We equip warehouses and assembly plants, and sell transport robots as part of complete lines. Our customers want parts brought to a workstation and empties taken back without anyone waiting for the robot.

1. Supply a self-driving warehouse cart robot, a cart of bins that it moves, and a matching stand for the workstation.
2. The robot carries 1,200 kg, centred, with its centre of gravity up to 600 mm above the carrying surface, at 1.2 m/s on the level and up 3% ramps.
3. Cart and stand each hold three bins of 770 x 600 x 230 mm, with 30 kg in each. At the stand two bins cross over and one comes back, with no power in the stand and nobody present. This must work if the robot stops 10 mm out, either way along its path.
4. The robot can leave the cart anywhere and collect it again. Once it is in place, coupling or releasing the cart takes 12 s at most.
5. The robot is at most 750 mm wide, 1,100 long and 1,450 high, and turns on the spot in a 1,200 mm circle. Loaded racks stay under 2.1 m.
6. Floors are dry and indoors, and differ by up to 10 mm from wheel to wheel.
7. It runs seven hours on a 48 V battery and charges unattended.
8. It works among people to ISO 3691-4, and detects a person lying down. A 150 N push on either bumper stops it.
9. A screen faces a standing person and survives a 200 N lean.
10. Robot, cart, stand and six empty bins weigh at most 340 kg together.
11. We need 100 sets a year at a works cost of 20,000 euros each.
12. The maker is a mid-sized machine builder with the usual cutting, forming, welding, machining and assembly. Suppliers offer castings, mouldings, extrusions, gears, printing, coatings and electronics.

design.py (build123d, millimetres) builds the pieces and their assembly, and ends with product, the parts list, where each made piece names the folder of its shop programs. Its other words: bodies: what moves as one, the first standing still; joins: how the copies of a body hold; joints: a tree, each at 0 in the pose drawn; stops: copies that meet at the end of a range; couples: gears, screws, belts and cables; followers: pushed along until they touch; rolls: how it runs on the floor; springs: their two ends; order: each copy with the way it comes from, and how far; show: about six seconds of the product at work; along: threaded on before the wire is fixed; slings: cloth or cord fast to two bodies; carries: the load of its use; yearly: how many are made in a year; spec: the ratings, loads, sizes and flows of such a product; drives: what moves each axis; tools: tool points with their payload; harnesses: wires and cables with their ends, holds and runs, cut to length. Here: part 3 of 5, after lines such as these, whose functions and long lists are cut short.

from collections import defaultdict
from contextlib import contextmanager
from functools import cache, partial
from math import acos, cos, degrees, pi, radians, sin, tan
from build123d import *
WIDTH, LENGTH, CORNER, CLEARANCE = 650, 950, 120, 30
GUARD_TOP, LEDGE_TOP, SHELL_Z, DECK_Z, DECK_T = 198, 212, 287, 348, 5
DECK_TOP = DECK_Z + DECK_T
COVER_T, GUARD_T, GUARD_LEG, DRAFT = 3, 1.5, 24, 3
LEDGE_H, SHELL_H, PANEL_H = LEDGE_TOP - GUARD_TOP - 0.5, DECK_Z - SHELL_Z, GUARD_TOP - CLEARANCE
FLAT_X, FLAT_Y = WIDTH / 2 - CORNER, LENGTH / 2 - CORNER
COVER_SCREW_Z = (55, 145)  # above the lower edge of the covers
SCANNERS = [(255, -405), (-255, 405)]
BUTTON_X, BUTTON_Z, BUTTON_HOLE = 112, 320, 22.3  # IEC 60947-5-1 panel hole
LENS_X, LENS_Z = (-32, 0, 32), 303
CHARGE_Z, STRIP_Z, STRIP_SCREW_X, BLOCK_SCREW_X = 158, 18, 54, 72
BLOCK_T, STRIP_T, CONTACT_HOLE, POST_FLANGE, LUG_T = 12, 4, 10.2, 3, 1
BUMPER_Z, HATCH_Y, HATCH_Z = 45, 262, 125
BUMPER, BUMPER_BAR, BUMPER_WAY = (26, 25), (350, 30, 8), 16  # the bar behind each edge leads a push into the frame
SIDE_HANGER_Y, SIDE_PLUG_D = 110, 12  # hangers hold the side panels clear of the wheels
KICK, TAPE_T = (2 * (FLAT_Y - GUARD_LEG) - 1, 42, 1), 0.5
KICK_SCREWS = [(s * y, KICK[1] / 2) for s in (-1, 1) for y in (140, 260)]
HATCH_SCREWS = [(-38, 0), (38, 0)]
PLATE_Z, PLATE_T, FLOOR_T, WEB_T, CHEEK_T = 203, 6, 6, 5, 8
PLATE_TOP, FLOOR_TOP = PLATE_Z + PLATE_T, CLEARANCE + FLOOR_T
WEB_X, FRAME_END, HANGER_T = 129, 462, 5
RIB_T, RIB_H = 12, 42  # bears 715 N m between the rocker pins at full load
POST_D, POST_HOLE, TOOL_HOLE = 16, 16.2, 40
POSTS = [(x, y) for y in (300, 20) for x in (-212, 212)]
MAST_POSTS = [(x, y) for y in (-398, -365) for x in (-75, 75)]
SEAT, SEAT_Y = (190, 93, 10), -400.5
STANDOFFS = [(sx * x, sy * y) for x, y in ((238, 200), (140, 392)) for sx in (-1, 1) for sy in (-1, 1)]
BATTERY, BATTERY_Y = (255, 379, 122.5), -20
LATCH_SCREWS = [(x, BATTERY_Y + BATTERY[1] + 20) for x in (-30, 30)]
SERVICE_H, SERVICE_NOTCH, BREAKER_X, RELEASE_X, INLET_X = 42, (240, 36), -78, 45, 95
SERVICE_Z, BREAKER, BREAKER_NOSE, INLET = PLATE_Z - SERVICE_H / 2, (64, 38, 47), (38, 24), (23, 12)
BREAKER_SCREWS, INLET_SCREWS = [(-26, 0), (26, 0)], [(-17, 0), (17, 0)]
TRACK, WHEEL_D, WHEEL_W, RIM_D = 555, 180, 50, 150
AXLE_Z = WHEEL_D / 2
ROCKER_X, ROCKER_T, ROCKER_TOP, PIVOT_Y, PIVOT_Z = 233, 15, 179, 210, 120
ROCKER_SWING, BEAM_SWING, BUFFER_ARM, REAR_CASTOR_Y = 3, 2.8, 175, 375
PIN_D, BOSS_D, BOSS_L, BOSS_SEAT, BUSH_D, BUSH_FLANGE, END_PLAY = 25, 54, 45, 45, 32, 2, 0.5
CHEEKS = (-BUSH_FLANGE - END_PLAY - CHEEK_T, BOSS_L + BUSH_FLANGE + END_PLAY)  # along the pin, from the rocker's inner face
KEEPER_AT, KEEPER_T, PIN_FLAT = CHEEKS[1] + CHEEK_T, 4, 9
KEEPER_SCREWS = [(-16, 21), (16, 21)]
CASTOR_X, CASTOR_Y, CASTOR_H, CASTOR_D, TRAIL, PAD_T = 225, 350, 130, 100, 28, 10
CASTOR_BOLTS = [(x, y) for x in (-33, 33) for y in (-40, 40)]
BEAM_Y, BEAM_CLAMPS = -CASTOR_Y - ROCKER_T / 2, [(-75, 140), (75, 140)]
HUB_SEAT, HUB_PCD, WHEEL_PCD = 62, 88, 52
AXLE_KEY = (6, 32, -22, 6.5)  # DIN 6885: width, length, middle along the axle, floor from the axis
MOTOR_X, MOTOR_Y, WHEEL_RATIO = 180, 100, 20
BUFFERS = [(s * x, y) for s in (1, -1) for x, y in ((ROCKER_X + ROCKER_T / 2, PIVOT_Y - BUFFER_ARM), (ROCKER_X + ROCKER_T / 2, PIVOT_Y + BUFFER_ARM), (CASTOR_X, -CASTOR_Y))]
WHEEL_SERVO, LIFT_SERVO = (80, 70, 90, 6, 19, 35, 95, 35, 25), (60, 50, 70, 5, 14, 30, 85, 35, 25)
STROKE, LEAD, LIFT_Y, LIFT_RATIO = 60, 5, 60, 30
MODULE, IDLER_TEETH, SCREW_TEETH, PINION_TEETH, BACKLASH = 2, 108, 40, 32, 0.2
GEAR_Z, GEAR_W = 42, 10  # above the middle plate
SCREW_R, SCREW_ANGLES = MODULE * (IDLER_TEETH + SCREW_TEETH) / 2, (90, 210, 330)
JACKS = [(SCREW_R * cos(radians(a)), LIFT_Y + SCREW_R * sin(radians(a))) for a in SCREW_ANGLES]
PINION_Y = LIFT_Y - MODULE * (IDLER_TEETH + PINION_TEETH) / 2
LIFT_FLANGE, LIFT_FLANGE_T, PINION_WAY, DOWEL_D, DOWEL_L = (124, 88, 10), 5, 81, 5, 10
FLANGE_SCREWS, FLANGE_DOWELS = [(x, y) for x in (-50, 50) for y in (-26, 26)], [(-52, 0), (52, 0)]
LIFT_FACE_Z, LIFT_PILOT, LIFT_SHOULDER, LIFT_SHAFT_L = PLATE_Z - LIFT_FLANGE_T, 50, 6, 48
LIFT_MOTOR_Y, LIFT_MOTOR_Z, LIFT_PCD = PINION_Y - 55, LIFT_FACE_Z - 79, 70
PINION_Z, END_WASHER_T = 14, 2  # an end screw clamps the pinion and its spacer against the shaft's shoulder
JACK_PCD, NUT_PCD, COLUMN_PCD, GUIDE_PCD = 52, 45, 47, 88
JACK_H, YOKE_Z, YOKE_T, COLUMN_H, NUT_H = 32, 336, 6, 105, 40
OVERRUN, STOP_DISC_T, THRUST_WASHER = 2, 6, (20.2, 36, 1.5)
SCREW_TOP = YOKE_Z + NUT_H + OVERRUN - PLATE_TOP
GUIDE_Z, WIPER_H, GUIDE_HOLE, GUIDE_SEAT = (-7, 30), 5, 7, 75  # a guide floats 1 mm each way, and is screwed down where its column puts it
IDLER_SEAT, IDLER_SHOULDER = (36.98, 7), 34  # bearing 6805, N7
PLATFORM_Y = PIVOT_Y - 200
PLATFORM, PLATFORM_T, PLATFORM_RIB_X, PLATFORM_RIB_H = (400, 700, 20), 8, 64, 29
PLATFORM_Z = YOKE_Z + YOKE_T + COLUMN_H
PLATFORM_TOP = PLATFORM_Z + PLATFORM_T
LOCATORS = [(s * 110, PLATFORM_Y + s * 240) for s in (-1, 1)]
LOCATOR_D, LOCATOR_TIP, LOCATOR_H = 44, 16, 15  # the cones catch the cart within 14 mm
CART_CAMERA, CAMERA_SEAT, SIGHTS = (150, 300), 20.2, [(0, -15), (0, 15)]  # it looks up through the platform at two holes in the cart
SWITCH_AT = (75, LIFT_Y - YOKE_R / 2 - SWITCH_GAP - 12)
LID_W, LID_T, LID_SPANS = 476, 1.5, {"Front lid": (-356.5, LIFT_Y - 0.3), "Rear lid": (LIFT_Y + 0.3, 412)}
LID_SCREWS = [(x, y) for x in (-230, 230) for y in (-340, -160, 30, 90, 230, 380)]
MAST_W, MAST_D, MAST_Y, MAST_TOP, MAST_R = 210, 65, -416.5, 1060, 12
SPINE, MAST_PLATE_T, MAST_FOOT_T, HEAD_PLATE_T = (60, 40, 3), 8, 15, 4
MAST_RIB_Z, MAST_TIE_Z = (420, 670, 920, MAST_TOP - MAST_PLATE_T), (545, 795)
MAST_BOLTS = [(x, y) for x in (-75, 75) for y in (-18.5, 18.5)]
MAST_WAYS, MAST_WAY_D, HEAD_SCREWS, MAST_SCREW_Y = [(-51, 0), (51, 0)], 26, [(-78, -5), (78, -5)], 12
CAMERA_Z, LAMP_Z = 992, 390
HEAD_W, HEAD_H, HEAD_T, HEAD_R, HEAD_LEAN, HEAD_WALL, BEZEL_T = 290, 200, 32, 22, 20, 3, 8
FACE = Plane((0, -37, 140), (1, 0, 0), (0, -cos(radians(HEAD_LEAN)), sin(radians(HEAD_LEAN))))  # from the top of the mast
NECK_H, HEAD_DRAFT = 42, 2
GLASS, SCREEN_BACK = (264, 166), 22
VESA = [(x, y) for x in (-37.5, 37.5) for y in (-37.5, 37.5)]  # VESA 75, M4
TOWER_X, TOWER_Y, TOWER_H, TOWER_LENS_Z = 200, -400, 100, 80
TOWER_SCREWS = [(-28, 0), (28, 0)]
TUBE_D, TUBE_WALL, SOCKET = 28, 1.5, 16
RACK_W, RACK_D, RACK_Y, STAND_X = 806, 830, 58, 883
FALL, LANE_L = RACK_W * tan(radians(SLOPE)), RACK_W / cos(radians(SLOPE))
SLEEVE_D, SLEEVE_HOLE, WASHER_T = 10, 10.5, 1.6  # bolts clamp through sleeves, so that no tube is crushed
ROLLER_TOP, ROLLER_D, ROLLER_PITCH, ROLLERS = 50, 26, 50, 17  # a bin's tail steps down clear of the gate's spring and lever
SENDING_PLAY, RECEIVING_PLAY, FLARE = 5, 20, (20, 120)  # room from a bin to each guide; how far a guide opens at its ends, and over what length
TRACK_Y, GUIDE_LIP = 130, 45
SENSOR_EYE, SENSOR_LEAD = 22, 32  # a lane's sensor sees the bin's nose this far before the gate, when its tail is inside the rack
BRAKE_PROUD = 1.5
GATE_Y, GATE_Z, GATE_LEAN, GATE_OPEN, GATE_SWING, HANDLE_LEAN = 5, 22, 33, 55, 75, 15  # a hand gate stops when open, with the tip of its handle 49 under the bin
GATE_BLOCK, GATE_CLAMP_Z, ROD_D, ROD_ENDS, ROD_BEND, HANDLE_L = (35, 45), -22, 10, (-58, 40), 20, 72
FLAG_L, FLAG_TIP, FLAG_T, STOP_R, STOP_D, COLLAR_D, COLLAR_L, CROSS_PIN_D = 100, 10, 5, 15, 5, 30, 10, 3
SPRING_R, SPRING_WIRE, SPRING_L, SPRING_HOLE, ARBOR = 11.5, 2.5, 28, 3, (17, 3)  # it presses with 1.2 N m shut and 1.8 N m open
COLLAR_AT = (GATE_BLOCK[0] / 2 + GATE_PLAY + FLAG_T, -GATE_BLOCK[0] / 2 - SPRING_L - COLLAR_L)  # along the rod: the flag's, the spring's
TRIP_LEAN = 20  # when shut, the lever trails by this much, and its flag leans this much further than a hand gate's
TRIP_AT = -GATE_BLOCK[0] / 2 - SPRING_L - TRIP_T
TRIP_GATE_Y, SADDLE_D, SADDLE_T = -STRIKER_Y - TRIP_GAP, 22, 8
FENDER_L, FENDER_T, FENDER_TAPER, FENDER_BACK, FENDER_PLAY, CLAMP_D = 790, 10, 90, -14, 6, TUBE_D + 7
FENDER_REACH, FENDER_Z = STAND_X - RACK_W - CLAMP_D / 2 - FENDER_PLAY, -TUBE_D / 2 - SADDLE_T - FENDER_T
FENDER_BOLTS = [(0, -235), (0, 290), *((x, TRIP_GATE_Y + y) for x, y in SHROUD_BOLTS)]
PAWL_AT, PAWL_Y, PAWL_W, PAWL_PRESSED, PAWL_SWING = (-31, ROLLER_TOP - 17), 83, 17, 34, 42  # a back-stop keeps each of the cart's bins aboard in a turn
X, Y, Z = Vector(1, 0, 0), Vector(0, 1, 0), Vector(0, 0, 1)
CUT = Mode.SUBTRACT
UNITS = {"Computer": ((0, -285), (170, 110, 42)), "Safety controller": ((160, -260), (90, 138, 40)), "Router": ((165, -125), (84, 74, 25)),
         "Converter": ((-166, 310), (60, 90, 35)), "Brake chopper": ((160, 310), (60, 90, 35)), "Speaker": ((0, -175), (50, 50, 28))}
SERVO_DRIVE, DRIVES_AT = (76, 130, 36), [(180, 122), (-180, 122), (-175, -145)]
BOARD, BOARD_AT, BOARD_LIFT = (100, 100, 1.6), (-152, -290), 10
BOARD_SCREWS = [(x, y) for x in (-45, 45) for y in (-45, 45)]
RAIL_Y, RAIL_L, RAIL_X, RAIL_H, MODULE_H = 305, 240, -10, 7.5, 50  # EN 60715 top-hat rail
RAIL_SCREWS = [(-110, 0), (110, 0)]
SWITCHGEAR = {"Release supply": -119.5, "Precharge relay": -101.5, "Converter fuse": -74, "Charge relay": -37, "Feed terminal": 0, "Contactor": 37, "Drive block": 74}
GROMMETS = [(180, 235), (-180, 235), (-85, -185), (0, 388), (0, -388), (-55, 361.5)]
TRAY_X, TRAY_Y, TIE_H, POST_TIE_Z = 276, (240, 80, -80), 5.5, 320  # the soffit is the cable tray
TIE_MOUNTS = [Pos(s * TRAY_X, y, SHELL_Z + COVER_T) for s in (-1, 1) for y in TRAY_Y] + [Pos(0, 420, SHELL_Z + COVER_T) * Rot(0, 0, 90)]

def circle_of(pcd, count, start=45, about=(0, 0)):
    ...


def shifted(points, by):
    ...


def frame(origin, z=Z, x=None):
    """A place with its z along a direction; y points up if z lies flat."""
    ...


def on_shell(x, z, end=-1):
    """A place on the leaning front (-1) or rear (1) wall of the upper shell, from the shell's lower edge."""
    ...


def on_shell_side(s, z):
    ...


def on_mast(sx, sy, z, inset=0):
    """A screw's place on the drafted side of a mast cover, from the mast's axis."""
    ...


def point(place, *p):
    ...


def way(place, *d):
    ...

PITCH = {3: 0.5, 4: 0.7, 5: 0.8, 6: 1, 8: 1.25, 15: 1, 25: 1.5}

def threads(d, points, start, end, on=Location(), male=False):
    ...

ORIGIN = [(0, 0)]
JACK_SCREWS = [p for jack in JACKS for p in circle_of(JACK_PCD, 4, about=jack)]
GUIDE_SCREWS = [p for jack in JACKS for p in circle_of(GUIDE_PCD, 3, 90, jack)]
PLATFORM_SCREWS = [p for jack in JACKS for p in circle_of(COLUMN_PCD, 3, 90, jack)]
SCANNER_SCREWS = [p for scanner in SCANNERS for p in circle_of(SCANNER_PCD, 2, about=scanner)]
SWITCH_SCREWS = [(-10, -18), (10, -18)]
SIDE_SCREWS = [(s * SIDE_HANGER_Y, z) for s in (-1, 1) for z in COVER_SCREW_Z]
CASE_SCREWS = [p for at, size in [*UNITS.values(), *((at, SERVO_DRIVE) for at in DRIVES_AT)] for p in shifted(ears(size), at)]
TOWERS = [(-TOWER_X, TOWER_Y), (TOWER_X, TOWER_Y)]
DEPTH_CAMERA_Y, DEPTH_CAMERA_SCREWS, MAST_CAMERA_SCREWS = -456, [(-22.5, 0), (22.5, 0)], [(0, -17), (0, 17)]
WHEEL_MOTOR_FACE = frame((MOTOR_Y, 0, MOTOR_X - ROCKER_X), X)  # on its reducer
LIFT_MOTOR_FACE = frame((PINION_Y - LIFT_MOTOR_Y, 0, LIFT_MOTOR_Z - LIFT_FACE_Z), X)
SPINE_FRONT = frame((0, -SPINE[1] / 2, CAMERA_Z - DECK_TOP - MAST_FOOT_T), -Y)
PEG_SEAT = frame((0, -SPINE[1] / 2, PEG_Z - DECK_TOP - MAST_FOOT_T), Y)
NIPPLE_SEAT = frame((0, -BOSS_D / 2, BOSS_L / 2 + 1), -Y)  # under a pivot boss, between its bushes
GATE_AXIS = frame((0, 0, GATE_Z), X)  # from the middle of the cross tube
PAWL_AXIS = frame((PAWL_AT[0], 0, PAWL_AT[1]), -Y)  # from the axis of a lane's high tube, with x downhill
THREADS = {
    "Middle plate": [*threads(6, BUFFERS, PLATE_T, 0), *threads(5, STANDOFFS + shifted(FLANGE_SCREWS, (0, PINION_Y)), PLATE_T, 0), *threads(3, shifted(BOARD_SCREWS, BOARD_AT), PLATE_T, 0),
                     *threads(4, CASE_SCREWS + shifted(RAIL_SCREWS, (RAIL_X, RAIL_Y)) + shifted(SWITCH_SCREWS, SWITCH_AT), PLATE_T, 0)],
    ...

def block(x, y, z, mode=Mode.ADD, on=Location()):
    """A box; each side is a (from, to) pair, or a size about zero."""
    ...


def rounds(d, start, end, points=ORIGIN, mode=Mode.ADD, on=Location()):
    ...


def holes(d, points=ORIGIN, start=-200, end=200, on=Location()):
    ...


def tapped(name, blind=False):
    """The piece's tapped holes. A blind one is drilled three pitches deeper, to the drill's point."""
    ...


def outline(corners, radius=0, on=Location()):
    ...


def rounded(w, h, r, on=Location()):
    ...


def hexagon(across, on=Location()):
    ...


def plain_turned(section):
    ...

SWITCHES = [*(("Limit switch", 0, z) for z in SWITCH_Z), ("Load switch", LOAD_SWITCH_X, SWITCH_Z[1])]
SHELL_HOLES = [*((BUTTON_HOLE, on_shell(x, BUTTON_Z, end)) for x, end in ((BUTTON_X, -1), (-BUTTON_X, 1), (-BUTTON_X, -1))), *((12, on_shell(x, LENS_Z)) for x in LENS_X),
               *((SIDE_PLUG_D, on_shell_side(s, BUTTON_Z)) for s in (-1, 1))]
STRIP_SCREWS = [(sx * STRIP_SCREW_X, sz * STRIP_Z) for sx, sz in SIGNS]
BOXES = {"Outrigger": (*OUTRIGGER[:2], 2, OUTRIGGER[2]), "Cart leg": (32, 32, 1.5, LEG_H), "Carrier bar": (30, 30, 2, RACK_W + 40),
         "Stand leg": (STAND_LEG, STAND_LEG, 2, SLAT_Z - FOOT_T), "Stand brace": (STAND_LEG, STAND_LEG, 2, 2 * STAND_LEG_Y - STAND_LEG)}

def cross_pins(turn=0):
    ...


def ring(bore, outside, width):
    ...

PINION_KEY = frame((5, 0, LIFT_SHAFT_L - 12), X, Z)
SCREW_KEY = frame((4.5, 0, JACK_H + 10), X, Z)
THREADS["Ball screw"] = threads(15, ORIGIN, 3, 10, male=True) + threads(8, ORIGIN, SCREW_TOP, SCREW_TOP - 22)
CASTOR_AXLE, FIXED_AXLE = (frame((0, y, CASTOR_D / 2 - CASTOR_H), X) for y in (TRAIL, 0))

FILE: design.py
@cache
def make_depth_camera():
    with BuildPart() as p:
        extrude(rounded(90, 25, 8, Pos(0, 0, 12.5) * Plane.XZ.location), 12.5, both=True)
        tapped("Depth camera")
    return p.part


@cache
def make_mast_camera():
    with BuildPart() as p:
        block(26, 42, (0, 3))
        block(26, 26, (0, 8))
        rounds(12, 0, 14.5)
        holes(3.4, MAST_CAMERA_SCREWS)
    return p.part


@cache
def make_side_camera():
    return plain_turned([(0, -16), (20, -16), (20, 0), (25, 0), (25, 3, 1), (14, 3), (12, 1.5), (0, 1.5)])


@cache
def make_touch_screen():
    with BuildPart() as p:
        extrude(rounded(*GLASS, 10), -2)
        extrude(rounded(GLASS[0] - 20, GLASS[1] - 16, 4), -SCREEN_BACK)
        tapped("Touch screen")
    return p.part


@cache
def make_stop_button():
    return plain_turned([(0, -36), (22, -36), (22, 0), (29, 0), (29, 7), (22, 7), (22, 11), (38, 11), (38, 18), (30, 22), (0, 24)])


@cache
def make_power_button():
    return plain_turned([(0, -30), (22, -30), (22, 0), (26, 0), (25, 2), (17, 2), (17, 3), (0, 3)])


PITCH[22] = 1
THREADS.update({"Stop button": threads(22, ORIGIN, 0, -14, male=True), "Power button": threads(22, ORIGIN, 0, -14, male=True), "Button nut": threads(22, ORIGIN, 0, 5),
                "Release button": threads(22, ORIGIN, 0, -14, male=True),
                **{name: [{**t, "pitch": 1} for t in threads(8, ORIGIN, 0, -12, male=True)] for name in ("Limit switch", "Load switch")}})


@cache
def make_mast_lamp():
    return plain_turned([(0, -9), (7.6, -9), (8, -6), (8.7, -3.1), (8, -3.1), (8, 0), (13, 0), (10, 2.5), (0, 3.5)])


@cache
def make_side_plug():
    return plain_turned([(0, -6), (SIDE_PLUG_D - 0.6, -6), (SIDE_PLUG_D + 0.7, -3.2), (SIDE_PLUG_D, -3.2), (SIDE_PLUG_D, 0), (15, 0), (14, 1.2), (0, 1.5)])


@cache
def make_limit_switch():
    with BuildPart() as p:
        rounds(8, -14, 22)
        extrude(hexagon(13), 4)
    return p.part


@cache
def led_strip(length):
    with BuildPart() as p:
        block(length, 8, (0, 4))
    return p.part


@cache
def make_bumper_edge():
    with BuildPart() as p:
        block(2 * (FLAT_X - GUARD_LEG) - 1, BUMPER[0], (0, BUMPER[1]))
        fillet(p.edges().group_by(Axis.Z)[-1], 8)
    return p.part


@cache
def make_foam_tape():
    with BuildPart() as p:
        block(KICK[0] - 4, (2, KICK[1] - 2), (0, TAPE_T))
        holes(6, KICK_SCREWS)
    return p.part


# Bought rack fittings

@cache
def make_tube_plug():
    bore = TUBE_D - 2 * TUBE_WALL + 0.08
    return plain_turned([(bore - 4, -12), (bore, -12, 1), (bore, 0), (TUBE_D, 0), (TUBE_D, 3, 1), (0, 3), (0, 0), (bore - 4, 0)])


@cache
def box_plug(tube):
    w, h, wall, _ = BOXES[tube]
    with BuildPart() as p:
        extrude(rounded(w, h, 1.5 * wall), 3)
        extrude(rounded(w - 2 * wall + 0.08, h - 2 * wall + 0.08, wall), -12)
        extrude(rounded(w - 4 * wall, h - 4 * wall, wall), -12, mode=CUT)
    return p.part


@cache
def clamp_joint(branches):
    """Closes round a tube along z, and round the ends of one or two tubes along x and y."""
    with BuildPart() as p:
        rounds(CLAMP_D, -18, 18)
        for turn in (Rot(0, 0, 90 * k) for k in range(branches)):
            rounds(TUBE_D + 6, 0, 60, on=turn * Plane.YZ.location)
            block((22, 38), 12, (0, 23), on=turn)
            rounds(9, -9, 9, [(30, 19)], on=turn * Plane.XZ.location)
        for turn in (Rot(0, 0, 90 * k) for k in range(branches)):
            holes(TUBE_D, start=SOCKET, end=61, on=turn * Plane.YZ.location)
        holes(TUBE_D)
    return p.part


@cache
def roller_track(guide, rollers=ROLLERS):
    """Lies along x on two cross tubes, whose axes are at z = 0; the guide lip stands on the +y side."""
    length, floor = LANE_L + 32, TUBE_D / 2
    with BuildPart() as p:
        block(length, 40, (floor, ROLLER_TOP - 7))
        block(length, 37, (floor + 1.5, ROLLER_TOP), CUT)
        if guide:
            lip = [(-length / 2, GUIDE_LIP + FLARE[0]), (FLARE[1] - length / 2, GUIDE_LIP), (length / 2 - FLARE[1], GUIDE_LIP), (length / 2, GUIDE_LIP + FLARE[0])]
            back, shelf = [(x, y + 1.5) for x, y in lip[::-1]], Pos(0, 0, ROLLER_TOP - 8.5)
            extrude(outline([(-length / 2, 18.5), (length / 2, 18.5), *back], on=shelf), 1.5, dir=Z)
            extrude(outline(lip + back, on=shelf), 23.5, dir=Z)
        rounds(ROLLER_D, -18.5, 18.5, [((k - (ROLLERS - 1) / 2) * ROLLER_PITCH, ROLLER_TOP - ROLLER_D / 2) for k in range(rollers)], on=Plane.XZ.location)
        for s in (-1, 1):
            block(32, 40, (-8, floor), on=Pos(s * LANE_L / 2, 0))
            holes(TUBE_D, [(s * LANE_L / 2, 0)], on=Plane.XZ.location)
            block(TUBE_D - 1, 40, (-10, 0), CUT, Pos(s * LANE_L / 2, 0))
    return p.part


@cache
def make_brake_pad():
    """Takes the place of a track's last roller, over the cross tube."""
    floor, top = TUBE_D / 2 + 1.5, ROLLER_TOP + BRAKE_PROUD
    with BuildPart() as p:
        extrude(outline([(-24, floor), (16, floor), (16, top), (4, top), (-24, ROLLER_TOP - 4)], on=Plane.XZ.location), 18.5, both=True)
    return p.part


@cache
def make_saddle_washer():
    """Its origin is on the axis of the tube, which lies along y."""
    with BuildPart() as p:
        rounds(SADDLE_D, 0, TUBE_D / 2 + SADDLE_T)
        holes(TUBE_D, on=Plane.XZ.location)
        holes(6.6)
    return p.part


@cache
def make_gate_spring():
    with BuildPart() as p:
        add(ring(2 * SPRING_R - SPRING_WIRE - 0.1, 2 * SPRING_R + SPRING_WIRE + 0.1, SPRING_L))
        rounds(SPRING_WIRE, 0, SPRING_L + 4, [(-SPRING_R, 0)])
        rounds(SPRING_WIRE, -4, SPRING_L, [(0, -SPRING_R)])
    return p.part


PAWL = [(13, 29), (-11, 12), (-17, 2), (-17, -20), (-13, -24), (6, -24), (6, 2), (13, 21)]  # about its pin; the heavy tail keeps the nose up


@cache
def make_back_stop_pawl():
    with BuildPart() as p:
        extrude(outline(PAWL), PAWL_W / 2, both=True)
        holes(6.2)
    return p.part


@cache
def make_back_stop_holder():
    """Clamps round a tube along y. Its web stops the pawl both ways."""
    down, tube = Rot(0, 0, -PAWL_SWING), (-PAWL_AT[0], -PAWL_AT[1])
    under_nose = [point(down, *(Vector(PAWL[-2]) * (1 - t) + Vector(PAWL[-1]) * t)) for t in (0.9, 0.5)]
    with BuildPart() as p:
        rounds(CLAMP_D, -12, 12, [tube], on=PAWL_AXIS)
        extrude(outline([(6, -14), (6, -24), tube, *((v.X, v.Y) for v in under_nose)], on=PAWL_AXIS), 12, both=True)
        for s in (-1, 1):
            extrude(outline([(-7, 7), (-7, -7), *shifted([(-15, -6), (5, 14)], tube), (7, 7)], on=PAWL_AXIS * Pos(0, 0, s * 10.4)), 1.6, both=True)
        rounds(6, -12, 12, on=PAWL_AXIS)
        holes(TUBE_D, [tube], on=PAWL_AXIS)
    return p.part


@cache
def make_lane_sensor():
    """Clips under a roller track, and looks up at the bin's floor from beside it."""
    floor = TUBE_D / 2
    with BuildPart() as p:
        block(60, (20, 48), (floor - 2, ROLLER_TOP - 7))
        fillet(p.edges().filter_by(Axis.Z).group_by(Axis.Y)[-1], 4)
        block(30, (-22, 20), (floor - 2, floor + 10))
        block(30, 40, (floor, floor + 10), CUT)
        holes(10, [(SENSOR_EYE, 34)], ROLLER_TOP - 8, ROLLER_TOP)
    return p.part


# The order of assembly. Each call places copies, gives them to a body and adds their step.

places, bodies, joins, order, joints, couples, stops, springs = defaultdict(list), defaultdict(list), [], [], [], [], [], []
benches, wheels, drives, followers = [order], [], [], []


def copy(name, place, body):
    places[name].append(place)
    bodies[body].append(f"{name}-{len(places[name])}")
    return bodies[body][-1]


def step(copies, come, travel):
    benches[-1].append({"put": copies, "from": [round(v, 5) for v in come], "travel": travel} if benches[-1] else {"put": copies})


def put(name, place, come=Z, travel=60, body="chassis", **joined):
    """Puts one copy; a keyword names a join and the copies that it is made with."""
    new = copy(name, place, body)
    step([new], come, travel)
    joins.extend([new, other, how] for how, others in joined.items() for other in ([others] if isinstance(others, str) else others))
    return new


def unit(parts, come, travel):
    """Puts the parts of one bought unit together."""
    copies = [copy(*part) for part in parts]
    step(copies, come, travel)
    return copies


def screws(name, on, points=ORIGIN, body="chassis", travel=None):
    copies = [copy(name, on * Pos(x, y), body) for x, y in points]
    step(copies, way(on, 0, 0, 1), travel or int(name.rpartition("x")[2]) + 1)
    return copies


def by_way_of(*moves):
    """Gives the last step a way in of several moves, listed from its place outward."""
    benches[-1][-1] = {"put": benches[-1][-1]["put"], "path": [list(move) for move in moves]}


@contextmanager
def bench(name, come, travel):
    """What is put inside is built aside, and then goes in as one."""
    benches.append([])
    yield
    steps, first = benches.pop(), not benches[-1]
    benches[-1].append({"group": name, "steps": steps})
    benches[-1].append({"put": ["@" + name]}) if first else step(["@" + name], come, travel)


FLIP = Rot(0, 180, 0)
ON_PLATE, UNDER_PLATE, ON_DECK = Pos(0, 0, PLATE_TOP), Pos(0, 0, PLATE_Z) * FLIP, Pos(0, 0, DECK_TOP)
SIDES = {"left": 1, "right": -1}
SERVICE = frame((0, FRAME_END - WEB_T, SERVICE_Z), Y)
PIVOTS = {**{f"{side} rocker": frame((s * ROCKER_X, PIVOT_Y, PIVOT_Z), s * X) for side, s in SIDES.items()}, "castor beam": frame((0, BEAM_Y, PIVOT_Z), Y)}


def from_below(points):
    return [(-x, y) for x, y in points]


def upright(s, x, thickness):
    """A plate drawn in y and z, standing outboard of x on side s."""
    return frame((x if s > 0 else -x - thickness, 0, 0), X)


def joint(name, kind, on, at, axis, **more):
    joints.append({"name": name, "type": kind, "on": on, "moves": name, "at": list(at), "axis": list(axis), **more})


def weld_frame():
    middle = put("Middle plate", Pos(0, 0, PLATE_Z))
    put("Lift bed", ON_PLATE, weld=middle)
    rib = put("Cross rib", frame((0, PIVOT_Y + RIB_T / 2, PLATE_Z), -Y), -Z, weld=middle)
    bulkheads = [put("Bulkhead", PIVOTS["castor beam"] * Pos(0, 0, z), -Z, weld=middle) for z in CHEEKS]
    webs = [put("Web", upright(s, WEB_X, WEB_T), -Z, 180, weld=[middle, rib, bulkheads[1]]) for s in (1, -1)]
    for side, s in SIDES.items():
        inner = put("Cheek", PIVOTS[f"{side} rocker"] * Pos(0, 0, CHEEKS[0]), -Z, weld=[middle, rib])
        bridge = put("Cheek bridge", frame((s * ROCKER_X, PIVOT_Y + s * RIB_T / 2, PLATE_Z), -s * Y), -Z, weld=[middle, inner])
        put("Cheek", PIVOTS[f"{side} rocker"] * Pos(0, 0, CHEEKS[1]), -Z, weld=[middle, bridge])
    put("Service plate", SERVICE, Y, weld=[middle, *webs])
    gussets = [put("Nose gusset", upright(s, WEB_X, WEB_T), -Z, 130, weld=[middle, bulkheads[0]]) for s in (1, -1)]
    put("Nose plate", frame((0, WEB_T - FRAME_END, 0), -Y), -Y, weld=[middle, *gussets])
    with bench("floor", -Z, 60):
        floor = put("Floor plate", Pos(0, 0, CLEARANCE), weld=webs)
        put("Battery stop", Pos(0, BATTERY_Y - 0.5, FLOOR_TOP), weld=floor)
    for at in POSTS + MAST_POSTS:
        put("Deck post" if at in POSTS else "Mast post", Pos(*at, PLATE_Z), weld=middle)
    for face, half in FACES:
        for along in (half - GUARD_LEG / 2, SIDE_HANGER_Y)[:1 + (half == FLAT_Y)]:
            for s in (-1, 1):
                put("Cover hanger", face * Pos(s * along, 0), -Z, weld=middle)
    return middle


# The inner faces of the four lower panels, with their half lengths
FACES = [(frame(out * (reach / 2 - GUARD_T - COVER_T) + Z * CLEARANCE, out), half) for out, reach, half in ((-Y, LENGTH, FLAT_X), (Y, LENGTH, FLAT_X), (X, WIDTH, FLAT_Y), (-X, WIDTH, FLAT_Y))]


def bolt_castor(place, on):
    for s in (-1, 1):
        screws("Hex bolt M8x14", place * Pos(0, 0, -5) * FLIP, [p for p in CASTOR_BOLTS if s * p[0] < 0], on)
        by_way_of(-15 * Z, 130 * s * X)


def fit_castor(name, on, at, kind="Castor"):
    place = Pos(*at)
    parts = unit([(f"{kind} plate", place, on), (f"{kind} fork", place, f"{name} swivel"), (f"{kind} wheel", place * CASTOR_AXLE, f"{name} wheel")], -Z, 30)
    bolt_castor(place, on)
    joint(f"{name} swivel", "hinge", on, at, Z)
    joint(f"{name} wheel", "hinge", f"{name} swivel", (place * CASTOR_AXLE).position, X)
    return [f"{name} wheel", parts[2]]


def fit_fixed_castor(name, on, at):
    place = Pos(*at)
    unit([("Fixed castor fork", place, on), ("Fixed castor wheel", place * FIXED_AXLE, f"{name} wheel")], -Z, 30)
    bolt_castor(place, on)
    joint(f"{name} wheel", "hinge", on, (place * FIXED_AXLE).position, X)

def fit_boss(body, arm, swing):
    pivot = PIVOTS[body]
    out = way(pivot, 0, 0, 1)
    boss = put("Pivot boss", pivot, out, 30, body, weld=arm)  # a 4 mm fillet all round
    put("Pivot bush", pivot, -out, 25, body, press=boss)
    put("Pivot bush", pivot * Pos(0, 0, BOSS_L) * FLIP, out, 25, body, press=boss)
    screws("Grease nipple", pivot * NIPPLE_SEAT, body=body, travel=20)
    # Nothing holds it: its two wheels stand on the floor, and it swings only as far as the floor is uneven
    joint(body, "hinge", "chassis", pivot.position, Y if abs(out.Y) > 0.5 else X, range=[-swing, swing], holds_by="load")


def fit_pin(body):
    pivot = PIVOTS[body]
    with bench(f"{body} pin", way(pivot, 0, 0, 1), 80):
        put("Pivot pin", pivot)
        put("Pin keeper", pivot * Pos(0, 0, KEEPER_AT), Z, 10)
    screws("Cap screw M6x12", pivot * Pos(0, 0, KEEPER_AT + KEEPER_T), KEEPER_SCREWS)


def fit_servo(kind, size, face, body, rotor):
    parts = unit([(f"{kind} motor stator", face, body), (f"{kind} motor rotor", face, rotor), (f"{kind} motor brake", face * Pos(0, 0, size[6]), body),
                  (f"{kind} motor encoder", face * Pos(0, 0, size[6] + size[7]), body)], way(face, 0, 0, 1), 45)
    screws({6: "Cap screw M6x20", 5: "Cap screw M5x16"}[size[3]], face * Pos(0, 0, 8), circle_of(size[2], 4), body)
    joint(rotor, "hinge", body, face.position, way(face, 0, 0, 1))
    return parts[:2]


def fit_rocker(side, s):
    rocker, wheel, rotor, out = f"{side} rocker", f"{side} wheel", f"{side} rotor", s * X
    hub = frame((s * ROCKER_X, 0, AXLE_Z), out, Y)

    def along(z):
        return hub * Pos(0, 0, z)

    def bearing(z):
        return unit([("Wheel bearing outer ring", along(z), rocker), ("Wheel bearing inner ring", along(z), wheel)], -out, 50)

    with bench(rocker, -Z, 220):
        arm = put("Rocker", upright(s, ROCKER_X, ROCKER_T), body=rocker)
        put("Castor pad", Pos(s * CASTOR_X, REAR_CASTOR_Y, CASTOR_H), -Z, 20, rocker, weld=arm)
        fit_boss(rocker, arm, ROCKER_SWING)
        with bench(f"{side} hub", out, 70):
            housing = put("Hub housing", hub, body=rocker)
            far = bearing(37)
            put("Outer spacer", along(23), -out, 40, rocker)
            put("Lip seal", along(55), out, 15, rocker, press=housing)
            axle = put("Axle", hub, out, 115, wheel, press=far[1])
            put("Inner spacer", along(23), -out, 90, wheel)
            near = bearing(8)
            benches[-1][-1]["travel"] = 75
            joins.extend([[far[0], housing, "press"], [near[0], housing, "press"], [near[1], axle, "press"]])
            put("Axle locknut", along(1), -out, 60, wheel)
            put("Axle key", hub * frame((AXLE_KEY[3], 0, AXLE_KEY[2]), X, Z), Y, 10, wheel, press=axle)
        reducer = unit([("Wheel reducer", hub, rocker), ("Wheel reducer output", hub, wheel), ("Wheel reducer input", hub * WHEEL_MOTOR_FACE, rotor)], -out, 60)
        screws("Cap screw M8x35", along(23), circle_of(HUB_PCD, 4), rocker)
        motor = fit_servo("Wheel", WHEEL_SERVO, hub * WHEEL_MOTOR_FACE, rocker, rotor)
        with bench(wheel, out, 70):
            centre = put("Wheel centre", hub, body=wheel)
            tyre = put("Tyre", along((TRACK - WHEEL_W) / 2 - ROCKER_X), -out, 70, wheel, press=centre)
        screws("Sunk screw M8x16", along(81), circle_of(WHEEL_PCD, 6, 0), wheel)
        castor = fit_castor(f"{side} rear castor", rocker, (s * CASTOR_X, REAR_CASTOR_Y, CASTOR_H))
    fit_pin(rocker)
    joint(wheel, "hinge", rocker, (s * TRACK / 2, 0, AXLE_Z), X)
    wheels.extend([[wheel, tyre], castor])
    couples.append({"follows": rotor, "drive": wheel, "ratio": s * WHEEL_RATIO, "between": [reducer[2], reducer[1]], "unit": True})
    drives.append({"joint": wheel, "by": motor, "rated": 43, "peak": 129, "speed": 900, "brake": True})  # 2.4 N m x 20 x 0.9
    return arm


def fit_scanners():
    for at in SCANNERS:
        put("Safety scanner", ON_PLATE * Pos(*at))
    screws("Cap screw M5x16", UNDER_PLATE, from_below(SCANNER_SCREWS))


def fit_beam():
    buffers = [put("Rubber buffer", Pos(x, y, PLATE_Z), -Z, 10) for x, y in BUFFERS]
    with bench("castor beam", -Z, 200):
        beam = put("Castor beam", frame((0, BEAM_Y, 0), Y), body="castor beam")
        for s in (1, -1):
            put("Castor pad", Pos(s * CASTOR_X, -CASTOR_Y, CASTOR_H), -Z, 20, "castor beam", weld=beam)
        fit_boss("castor beam", beam, BEAM_SWING)
        wheels.extend(fit_castor(f"{side} front castor", "castor beam", (s * CASTOR_X, -CASTOR_Y, CASTOR_H)) for side, s in SIDES.items())
    fit_pin("castor beam")
    by_way_of(40 * Y, -140 * Z)
    return beam, buffers


def fit_rockers(beam, buffers):
    for k, (side, s) in enumerate(SIDES.items()):
        arm = fit_rocker(side, s)
        stops.extend([{"joint": f"{side} rocker", "at": -ROCKER_SWING, "between": [arm, buffers[3 * k]]}, {"joint": f"{side} rocker", "at": ROCKER_SWING, "between": [arm, buffers[3 * k + 1]]},
                      {"joint": "castor beam", "at": -s * BEAM_SWING, "between": [beam, buffers[3 * k + 2]]}])


SWITCH_PLACE = ON_PLATE * Pos(*SWITCH_AT)


def fit_lift(middle):
    joint("lift", "slide", "chassis", (*JACKS[0], DECK_TOP), Z, range=[-STROKE, 0])
    drive, mesh = frame((0, PINION_Y, LIFT_FACE_Z), Z, -Y), Rot(0, 0, 180 / PINION_TEETH)
    with bench("lift drive", -Z, 240):
        reducer = unit([("Lift reducer", drive, "chassis"), ("Lift reducer output", drive * mesh, "lift pinion"), ("Lift reducer input", drive * LIFT_MOTOR_FACE, "lift rotor")], Z, 10)
        motor = fit_servo("Lift", LIFT_SERVO, drive * LIFT_MOTOR_FACE, "chassis", "lift rotor")
        face, seat = Pos(drive.position), drive * mesh * Pos(0, 0, PLATE_TOP - LIFT_FACE_Z)
        with bench("lift flange", Z, 60):
            flange = put("Lift flange", face)
            for at in FLANGE_DOWELS:
                put("Flange dowel", face * Pos(*at), Z, 15, press=flange)
        screws("Cap screw M5x16", face * Pos(0, 0, LIFT_FLANGE_T), circle_of(LIFT_PCD, 4))
        put("Pinion spacer", drive * mesh, Z, 50, "lift pinion")
        put("Pinion key", drive * mesh * PINION_KEY, way(drive * mesh, 1, 0, 0), 8, "lift pinion", press=reducer[1])
        pinion = put("Lift pinion", seat, Z, 40, "lift pinion")
        put("End washer", seat * Pos(0, 0, GEAR_Z + GEAR_W), Z, 10, "lift pinion")
        screws("Button screw M6x30", seat * Pos(0, 0, GEAR_Z + GEAR_W + END_WASHER_T), body="lift pinion")
    by_way_of(-70 * Z, -8 * Y, -175 * Z)
    screws("Button screw M5x10", face * FLIP, FLANGE_SCREWS, travel=PLATE_Z)
    centre = ON_PLATE * Pos(0, LIFT_Y)
    post = put("Idler post", centre)
    put("Idler washer", UNDER_PLATE * Pos(0, LIFT_Y))
    by_way_of(-25 * Z, 30 * Y, -PLATE_Z * Z)
    screws("Cap screw M8x20", UNDER_PLATE * Pos(0, LIFT_Y, 3), travel=PLATE_Z)
    with bench("idler", Z, 30):
        idler = put("Idler gear", centre * Pos(0, 0, GEAR_Z), body="lift idler")
        rings = unit([("Idler bearing outer ring", centre * Pos(0, 0, GEAR_Z), "lift idler"), ("Idler bearing inner ring", centre * Pos(0, 0, GEAR_Z), "chassis")], -Z, 15)
    joins.extend([[rings[0], idler, "press"], [rings[1], post, "press"]])
    put("Idler washer", centre * Pos(0, 0, GEAR_Z + IDLER_SEAT[1]), Z, 10)
    screws("Cap screw M8x20", centre * Pos(0, 0, GEAR_Z + IDLER_SEAT[1] + 3))
    with bench("jacks", Z, 80):
        put("Lift yoke", Pos(0, LIFT_Y, YOKE_Z), body="lift")
        jacks = []
        for k, (at, angle) in enumerate(zip(JACKS, SCREW_ANGLES)):
            name, foot = f"lift screw {k + 1}", ON_PLATE * Pos(*at)
            spun = foot * Rot(0, 0, angle + 180 + 180 / SCREW_TEETH)
            put("Lift column", Pos(*at, YOKE_Z + YOKE_T), body="lift")
            screw = unit([("Ball screw", spun, name), ("Ball nut", Pos(*at, YOKE_Z), "lift")], -Z, 50)
            screws("Cap screw M5x20", Pos(*at, YOKE_Z - 5.5) * FLIP, circle_of(NUT_PCD, 3, 90), "lift")
            put("Stop disc", foot * Pos(0, 0, SCREW_TOP), Z, 75, name)
            screws("Sunk screw M8x25", foot * Pos(0, 0, SCREW_TOP + STOP_DISC_T), body=name, travel=95)
            jacks.append((name, foot, spun, screw))
        put("Gear cover", ON_PLATE * Pos(0, 0, 0.1), -Z, 70, glue=middle)  # on a bead of silicone
        for name, foot, spun, screw in jacks:
            put("Thrust washer", foot * Pos(0, 0, GEAR_Z + GEAR_W), -Z, 60, name)
            put("Gear key", spun * SCREW_KEY, way(spun, 1, 0, 0), 8, name, press=screw[0])
            gear = put("Screw gear", spun, -Z, 60, name)
            put("Bearing cap", foot * Pos(0, 0, JACK_H), -Z, 45)
            rings = unit([("Thrust bearing outer ring", foot * Pos(0, 0, 10), "chassis"), ("Thrust bearing inner ring", foot * Pos(0, 0, 10), name)], -Z, 35)
            put("Jack locknut", foot * Pos(0, 0, 5), -Z, 12, name)
            put("Jack housing", foot, -Z, 40, press=rings[0])
            joins.append([rings[1], screw[0], "press"])
            joint(name, "hinge", "chassis", foot.position, Z)
            couples.append({"follows": name, "drive": "lift", "ratio": -360 / LEAD, "between": screw, "unit": True})
    screws("Cap screw M6x45", UNDER_PLATE, from_below(JACK_SCREWS), travel=PLATE_Z + 20)
    joint("lift idler", "hinge", "chassis", point(centre, 0, 0, GEAR_Z), Z)
    joint("lift pinion", "hinge", "chassis", drive.position, Z)
    # The motor leads and the idler turns all three screw gears; the couples count back from the platform, through one of them
    couples.extend([{"follows": "lift idler", "drive": name, "ratio": -SCREW_TEETH / IDLER_TEETH, "between": [idler, gear]},
                    {"follows": "lift pinion", "drive": "lift idler", "ratio": -IDLER_TEETH / PINION_TEETH, "between": [pinion, idler]},
                    {"follows": "lift rotor", "drive": "lift pinion", "ratio": LIFT_RATIO, "between": [reducer[2], reducer[1]], "unit": True}])
    drives.append({"joint": "lift", "by": motor, "rated": 15000, "peak": 30000, "speed": 6.7, "brake": True})  # the drive's current limit spares gears and thrust bearings
    with bench("limit switches", Z, 150):
        put("Switch bracket", SWITCH_PLACE)
        for name, x, z in SWITCHES:
            put(name, SWITCH_PLACE * frame((x, -2, z), -Y), -Y, 20)
            put("Switch nut", SWITCH_PLACE * frame((x, 0, z), Y), Y, 15)
    screws("Cap screw M4x8", SWITCH_PLACE * Pos(0, 0, 2), SWITCH_SCREWS)


RAIL_TOP = PLATE_TOP + RAIL_H
RAIL_TIE = Pos(SWITCHGEAR["Feed terminal"], RAIL_Y - 25, RAIL_TOP + MODULE_H) * Rot(0, 0, 90)


def fit_electrics(middle):
    for at in GROMMETS:
        put("Grommet", Pos(*at, PLATE_Z), Z, 15, snap=middle)
    for k, s in ((2, -1), (3, 1)):
        put("Post tie mount", frame((POSTS[k][0] - s * POST_D / 2, POSTS[k][1], POST_TIE_Z), -s * X, Z), -s * X, 16, snap=f"Deck post-{k + 1}")
    for name, (at, _) in UNITS.items():
        put(name, ON_PLATE * Pos(*at), Z, 150)
    for at in DRIVES_AT:
        put("Servo drive", ON_PLATE * Pos(*at), Z, 150)
    screws("Cap screw M4x8", ON_PLATE * Pos(0, 0, 2), CASE_SCREWS)
    board = ON_PLATE * Pos(*BOARD_AT)
    screws("Board standoff", board, BOARD_SCREWS, travel=8)
    put("Distribution board", board * Pos(0, 0, BOARD_LIFT))
    screws("Cap screw M3x6", board * Pos(0, 0, BOARD_LIFT + BOARD[2]), BOARD_SCREWS)
    rail = put("DIN rail", ON_PLATE * Pos(RAIL_X, RAIL_Y))
    screws("Cap screw M4x8", ON_PLATE * Pos(RAIL_X, RAIL_Y, 1), RAIL_SCREWS)
    modules = [put(name, Pos(x, RAIL_Y, RAIL_TOP), snap=rail) for name, x in SWITCHGEAR.items()]
    put("Comb busbar", Pos(0, RAIL_Y, RAIL_TOP + MODULE_H), Z, 20, press=modules[:-1])  # its pins are gripped by spring terminals
    put("Rail tie mount", RAIL_TIE, Z, 10, glue="Feed terminal-1")
    put("Main breaker", SERVICE * Pos(BREAKER_X, 0))
    by_way_of(-18 * Y, -60 * Z, 100 * Y)
    screws("Cap screw M3x10", SERVICE * Pos(BREAKER_X, 0, WEB_T), BREAKER_SCREWS)
    screws("Release button", SERVICE * Pos(RELEASE_X, 0, WEB_T), travel=35)
    screws("Button nut", SERVICE * Pos(RELEASE_X, 0) * FLIP, travel=27)
    by_way_of(-27 * Y, -60 * Z, 100 * Y)
    put("Charging socket", SERVICE * Pos(INLET_X, 0, WEB_T), Y, 20)
    screws("Cap screw M3x10", SERVICE * Pos(INLET_X, 0, WEB_T + 3), INLET_SCREWS)
    put("Battery", Pos(0, BATTERY_Y, FLOOR_TOP), Y, 520)
    put("Battery latch", Pos(0, BATTERY_Y + BATTERY[1], FLOOR_TOP + 3), Y, 130)
    screws("Cap screw M6x12", Pos(0, 0, FLOOR_TOP + 6), LATCH_SCREWS)


NOSE = frame((0, -FRAME_END, CHARGE_Z), -Y)
SHELL = Pos(0, 0, SHELL_Z)
LED_X, LED_Y, LED_LENGTH = 250, 383, {"End LED strip": 200, "Side LED strip": 540}


def fit_contacts():
    """The block goes in through the front panel, with the charging lead's lugs on its two long screws."""
    long, short = STRIP_SCREWS[:2], STRIP_SCREWS[2:]
    with bench("charging contacts", -Y, 40):
        put("Contact block", NOSE)
        for at in STRIP_SCREWS:
            put("Contact post", NOSE * Pos(*at), Y, 15)
        for turn in (0, 180):
            put("Charging strip", NOSE * Rot(0, 0, turn) * Pos(0, STRIP_Z, BLOCK_T), -Y, 10)
        screws("Sunk screw M5x30", NOSE * Pos(0, 0, BLOCK_T + STRIP_T), long)
        screws("Sunk screw M5x20", NOSE * Pos(0, 0, BLOCK_T + STRIP_T), short)
        screws("Washer M5", NOSE * Pos(0, 0, -POST_FLANGE - LUG_T) * FLIP, from_below(long), travel=14)
        screws("Lock nut M5", NOSE * Pos(0, 0, -POST_FLANGE - LUG_T - 1) * FLIP, from_below(long), travel=14)
    screws("Sunk screw M5x20", NOSE * Pos(0, 0, BLOCK_T), [(-BLOCK_SCREW_X, 0), (BLOCK_SCREW_X, 0)])


def fit_covers():
    for name, (face, _) in zip(("Front panel", "Rear panel", "Side panel", "Side panel"), FACES):
        out, skin = way(face, 0, 0, 1), face * Pos(0, 0, COVER_T)
        with bench(f"{name} {len(places[name]) + 1}", out, 30):
            sheet = put(name, face)
            if name == "Side panel":
                hatch = Pos(HATCH_Y, HATCH_Z - CLEARANCE)
                tape = put("Foam tape", skin, out, 10, glue=sheet)
                put("Kick strip", skin * Pos(0, 0, TAPE_T), out, 10, glue=tape)
                put("Service hatch", skin * hatch, out, 10)
                for at in HATCH_SCREWS:
                    put("Bonding nut", face * hatch * FLIP * Pos(*at), -out, 8, glue=sheet)
                screws("Button screw M4x10", skin * hatch * Pos(0, 0, GUARD_T), HATCH_SCREWS)
                for at in KICK_SCREWS:
                    put("Bonding nut", face * FLIP * Pos(*at), -out, 8, glue=sheet)
                screws("Button screw M4x10", skin * Pos(0, 0, TAPE_T + KICK[2]), KICK_SCREWS)
            else:
                put("Bumper edge", skin * Pos(0, BUMPER_Z - CLEARANCE), out, 10, glue=sheet)
                put("Bumper bar", face * Pos(0, BUMPER_Z - CLEARANCE, -BUMPER_BAR[2] / 2), -out, 10, glue=sheet)
    for turn, (sx, sy) in enumerate(((1, 1), (-1, 1), (-1, -1), (1, -1))):
        corner, out = Pos(sx * FLAT_X, sy * FLAT_Y, CLEARANCE) * Rot(0, 0, 90 * turn), Vector(sx, sy).normalized()
        put("Corner strip", corner, out, 40, glue=put("Corner guard", corner, out, 40))
    for face, half in FACES:
        screws("Button screw M5x10", face * Pos(0, 0, COVER_T + GUARD_T), [(s * (half - GUARD_LEG / 2), z) for s in (-1, 1) for z in COVER_SCREW_Z])
    for face, _ in FACES[2:]:
        screws("Button screw M5x10", face * Pos(0, 0, COVER_T), SIDE_SCREWS)
    ledge = put("Ledge", Pos(0, 0, LEDGE_TOP - LEDGE_H), Z, 300)
    screws("Shell standoff", Pos(0, 0, LEDGE_TOP), STANDOFFS, travel=12)
    for turn in (0, 180):
        put("Light band", Pos(0, 0, LEDGE_TOP) * Rot(0, 0, turn), Z, 250, glue=ledge)
    with bench("upper shell", Z, 200):
        soffit = put("Soffit", SHELL)
        put("Depth camera", SHELL * Pos(0, DEPTH_CAMERA_Y, COVER_T))
        screws("Cap screw M3x6", SHELL * Pos(0, DEPTH_CAMERA_Y) * FLIP, DEPTH_CAMERA_SCREWS)
        for s in (-1, 1):
            put("End LED strip", SHELL * Pos(0, s * LED_Y) * FLIP, -Z, 10, glue=soffit)
            put("Side LED strip", SHELL * Pos(s * LED_X, 0) * FLIP * Rot(0, 0, 90), -Z, 10, glue=soffit)
        for place in TIE_MOUNTS:
            put("Tie mount", place, Z, 10, glue=soffit)
        shell = put("Upper shell", SHELL, Z, 80, glue=soffit)  # solvent cement
        put("Camera window", SHELL * on_shell(0, LENS_Z), -Y, 10, glue=shell)
        for s in (-1, 1):
            put("Side plug", SHELL * on_shell_side(s, BUTTON_Z), way(on_shell_side(s, BUTTON_Z), 0, 0, 1), 10, snap=shell)
        for name, (_, place) in zip(("Stop button", "Stop button", "Power button"), SHELL_HOLES):
            screws(name, SHELL * place, travel=45)
            screws("Button nut", SHELL * place * Pos(0, 0, -COVER_T) * FLIP, travel=38)
    screws("Button screw M5x10", SHELL * Pos(0, 0, COVER_T), STANDOFFS)


MAST, HEAD = Pos(0, MAST_Y, 0), Pos(0, MAST_Y, MAST_TOP)
ON_FOOT = MAST * Pos(0, 0, DECK_TOP + MAST_FOOT_T)
SCREEN = HEAD * FACE.location


def fit_deck():
    with bench("deck", Z, 120):
        deck = put("Deck", Pos(0, 0, DECK_Z))
        put("Mast seat", Pos(0, 0, DECK_Z - SEAT[2]), -Z, 20, weld=deck)
    screws("Button screw M8x16", ON_DECK, POSTS)
    screws("Sunk screw M8x25", ON_DECK, MAST_POSTS[2:])
    for k, at in enumerate(JACKS):
        with bench(f"guide {k + 1}", Z, 120):
            guide = put("Column guide", ON_DECK * Pos(*at))
            put("Guide bush", ON_DECK * Pos(*at, GUIDE_Z[0]), -Z, 40, press=guide)
            put("Wiper", ON_DECK * Pos(*at, GUIDE_Z[1] - WIPER_H), Z, 10, press=guide)
    screws("Washer M5", ON_DECK * Pos(0, 0, 8), GUIDE_SCREWS, travel=30)
    screws("Cap screw M5x16", ON_DECK * Pos(0, 0, 9), GUIDE_SCREWS)
    put("Cart camera", ON_DECK * Pos(*CART_CAMERA), Z, 25, glue=deck)
    for k, at in enumerate(TOWERS):
        with bench(f"camera tower {k + 1}", Z, 30):
            tower = put("Camera tower", ON_DECK * Pos(*at))
            put("Side camera", ON_DECK * Pos(*at) * frame((0, -20, TOWER_LENS_Z), -Y), -Y, 25, glue=tower)
        screws("Button screw M4x10", ON_DECK * Pos(*at, 5), TOWER_SCREWS)


def fit_platform():
    """The bay is shut last, when every plug is in."""
    lids = [put(name, ON_DECK, Z, 120) for name in ("Rear lid", "Front lid")]
    screws("Button screw M4x6", ON_DECK * Pos(0, 0, LID_T), LID_SCREWS)
    bellows = put("Bellows", ON_DECK * Pos(0, PLATFORM_Y, LID_T), Z, 120, "lift", magnet=lids)
    with bench("platform", Z, 60):
        platform = put("Platform", Pos(0, PLATFORM_Y, PLATFORM_Z), body="lift")
        for s in (-1, 1):
            put("Platform rib", Pos(0, PLATFORM_Y, PLATFORM_Z) * upright(s, PLATFORM_RIB_X - 5, 10), -Z, 50, "lift", weld=platform)
        screws("Cart locator", Pos(0, 0, PLATFORM_TOP), LOCATORS, "lift", 10)
        bolt_through("Sunk screw M6x35", Pos(0, 0, PLATFORM_TOP + LOCATOR_H), LOCATORS, LOCATOR_H + PLATFORM_T, "lift")
    joins.append([bellows, platform, "magnet"])
    screws("Sunk screw M6x20", Pos(0, 0, PLATFORM_TOP), PLATFORM_SCREWS, "lift")


def fit_mast():
    with bench("mast frame", Z, 30):
        foot = put("Mast foot", MAST * ON_DECK)
        spine = put("Mast spine", ON_FOOT, weld=foot)
        for z in MAST_RIB_Z:
            put("Mast rib", MAST * Pos(0, 0, z), Z, MAST_TOP + 10 - z, weld=spine)
        put("Steady peg", ON_FOOT * PEG_SEAT, Y, 50, weld=spine)
    for name, s in (("Cap screw M8x30", -1), ("Cap screw M8x40", 1)):
        screws(name, ON_FOOT, [p for p in MAST_BOLTS if s * p[1] > 0])
    for s in (-1, 1):
        for z in MAST_TIE_Z:
            put("Mast tie mount", MAST * frame((s * SPINE[0] / 2, 0, z), s * X), s * X, 10, glue=spine)
    put("Mast camera", ON_FOOT * SPINE_FRONT, -Y)
    screws("Cap screw M3x6", ON_FOOT * SPINE_FRONT * Pos(0, 0, 3), MAST_CAMERA_SCREWS)
    put("Neck", HEAD)
    put("Head back", SCREEN)
    put("Head plate", HEAD * Pos(0, 0, NECK_H + HEAD_WALL))
    by_way_of(10 * Z, 120 * FACE.z_dir)
    screws("Cap screw M5x60", HEAD * Pos(0, 0, NECK_H + HEAD_WALL + HEAD_PLATE_T), HEAD_SCREWS, travel=260)
    put("Bezel", SCREEN, FACE.z_dir, 30)
    put("Touch screen", SCREEN, FACE.z_dir, 40)
    screws("Button screw M4x10", SCREEN * Pos(0, 0, -SCREEN_BACK - HEAD_WALL) * FLIP, VESA)
    for name, sy in (("Mast back", 1), ("Mast front", -1)):
        cover = put(name, MAST * frame((0, 0, DECK_TOP), sy * Y), sy * Y, 45)
        for sx in (-1, 1):
            screws("Button screw M4x10", MAST * on_mast(sx, sy, MAST_PLATE_T / 2, -0.03), [(0, z) for z in MAST_RIB_Z[:-1]])  # snug, so that the covers can grow with heat
    put("Sensor panel", MAST * frame((0, -MAST_D / 2 - 0.05, CAMERA_Z), -Y), -Y, 5, glue=cover)
    put("Mast lamp", MAST * frame((0, -MAST_D / 2, LAMP_Z), -Y), -Y, 15, snap=cover)


def span(body, a, b, through, axis=Z, travel=0, name="Rail tube", clocked=None, carries=None):
    """A tube from a to b with a clamp joint at each end; carries fits what is slid onto the tube first."""
    a, b = Vector(a), Vector(b)
    along = (b - a).normalized()
    with bench(f"{name} {len(places[name]) + 1}", axis, travel):
        tube = put(name, frame(a + along * SOCKET, along, clocked), body=body)
        if carries:
            carries(tube)
        for end, inward, other in ((a, along, through[0]), (b, -along, through[1])):
            put("Tee joint", frame(end, axis, inward), -inward, 50, body, clamp=[tube, other])
    return tube


levers, strikers = {}, {}


def fit_gate(rack, name, tube, place, tripped):
    """Slides a gate onto its cross tube: flag on one side of the block, return spring on the other, and a handle or a trip lever."""
    axis, out, half, lever = place * GATE_AXIS, way(place, 1, 0, 0), GATE_BLOCK[0] / 2, None
    kind, lean, swing = ("Gate flag", GATE_LEAN + TRIP_LEAN, GATE_SWING) if tripped else ("Hand gate flag", GATE_LEAN, GATE_OPEN)

    def seat(z):
        return axis * Pos(0, 0, z)

    with bench(name, Y, RACK_D / 2 + 120):
        holder = put("Gate block", place, body=rack, clamp=tube)
        pin = put("Stop pin", seat(half - 19) * Pos(STOP_R, 0), out, 25, rack, press=holder)
        with bench(f"{name} flag", out, 12):
            flag = put(kind, seat(COLLAR_AT[0] - FLAG_T) * Rot(0, 0, lean), body=name)
            collars = [put("Gate collar", seat(COLLAR_AT[0]), out, 10, name, weld=flag)]
        put("Spring arbor", seat(-half - SPRING_L), -out, 10, name)
        spring = put("Gate spring", seat(-half - SPRING_L), -out, SPRING_L + 5, rack)
        if tripped:
            with bench(f"{name} lever", -out, 90):
                rod = put("Gate spindle", axis, body=name)
                lever = put("Trip lever", seat(TRIP_AT), -out, 10, name, weld=rod)
        else:
            collars.append(put("Gate collar", seat(COLLAR_AT[1]), -out, 10, name))
            rod = put("Gate rod", axis * Rot(0, 0, HANDLE_LEAN), out, ROD_ENDS[1] - ROD_ENDS[0], name)
        for collar, across in zip(collars, cross_pins()):
            put("Gate pin", axis * across, Y, COLLAR_D + 5, name, press=[collar, rod])
    screws("Cap screw M5x35", axis * Pos(0, GATE_CLAMP_Z - GATE_Z, half), body=rack)
    joint(name, "hinge", rack, axis.position, out, range=[0, swing])
    stops.extend({"joint": name, "at": at, "between": [flag, pin]} for at in (0, swing))
    springs.append({"copy": spring, "from": [rack, list(point(axis, -SPRING_R, 0, 4 - half))], "to": [name, list(point(axis, 0, -SPRING_R, -half - SPRING_L - 4))]})
    return lever


def fit_fender(rack, place):
    """Bolts the lever guard and the rubbing rail to a gate tube."""
    top = TUBE_D / 2 + SADDLE_T + WASHER_T
    grip = top - FENDER_Z + WASHER_T
    put("Lever guard", place * Pos(0, TRIP_GATE_Y), Z, 120, rack)
    screws("Saddle washer", place, FENDER_BOLTS[:2], rack, 20)
    screws("Saddle washer", place * FLIP, FENDER_BOLTS, rack, 20)
    put("Rubbing rail", place * Pos(0, 0, FENDER_Z), -Z, 20, rack)
    bolt_through("Cap screw M6x70", place * Pos(0, 0, top), FENDER_BOLTS, grip, rack, ("Washer", WASHER_T, 1), ("Washer", grip, -1))


def fit_back_stop(name, entry, pressed, tube):
    """A bin presses the pawl down as it rolls in, and the pawl's tail raises it behind the bin."""
    pin = entry * PAWL_AXIS
    holder, pawl = unit([("Back-stop holder", entry, "cart"), ("Back-stop pawl", pin * Rot(0, 0, -pressed), name)], Y, RACK_D / 2 + 120)
    joins.append([holder, tube, "clamp"])
    joint(name, "hinge", "cart", pin.position, way(pin, 0, 0, -1), range=[-pressed, PAWL_SWING - pressed])
    stops.extend({"joint": name, "at": at - pressed, "between": [pawl, holder]} for at in (0, PAWL_SWING))


BIN_RUN = 100
BIN_OVER, BIN_OUT = 925, 900  # from gate to gate across the racks; right out past a hand gate
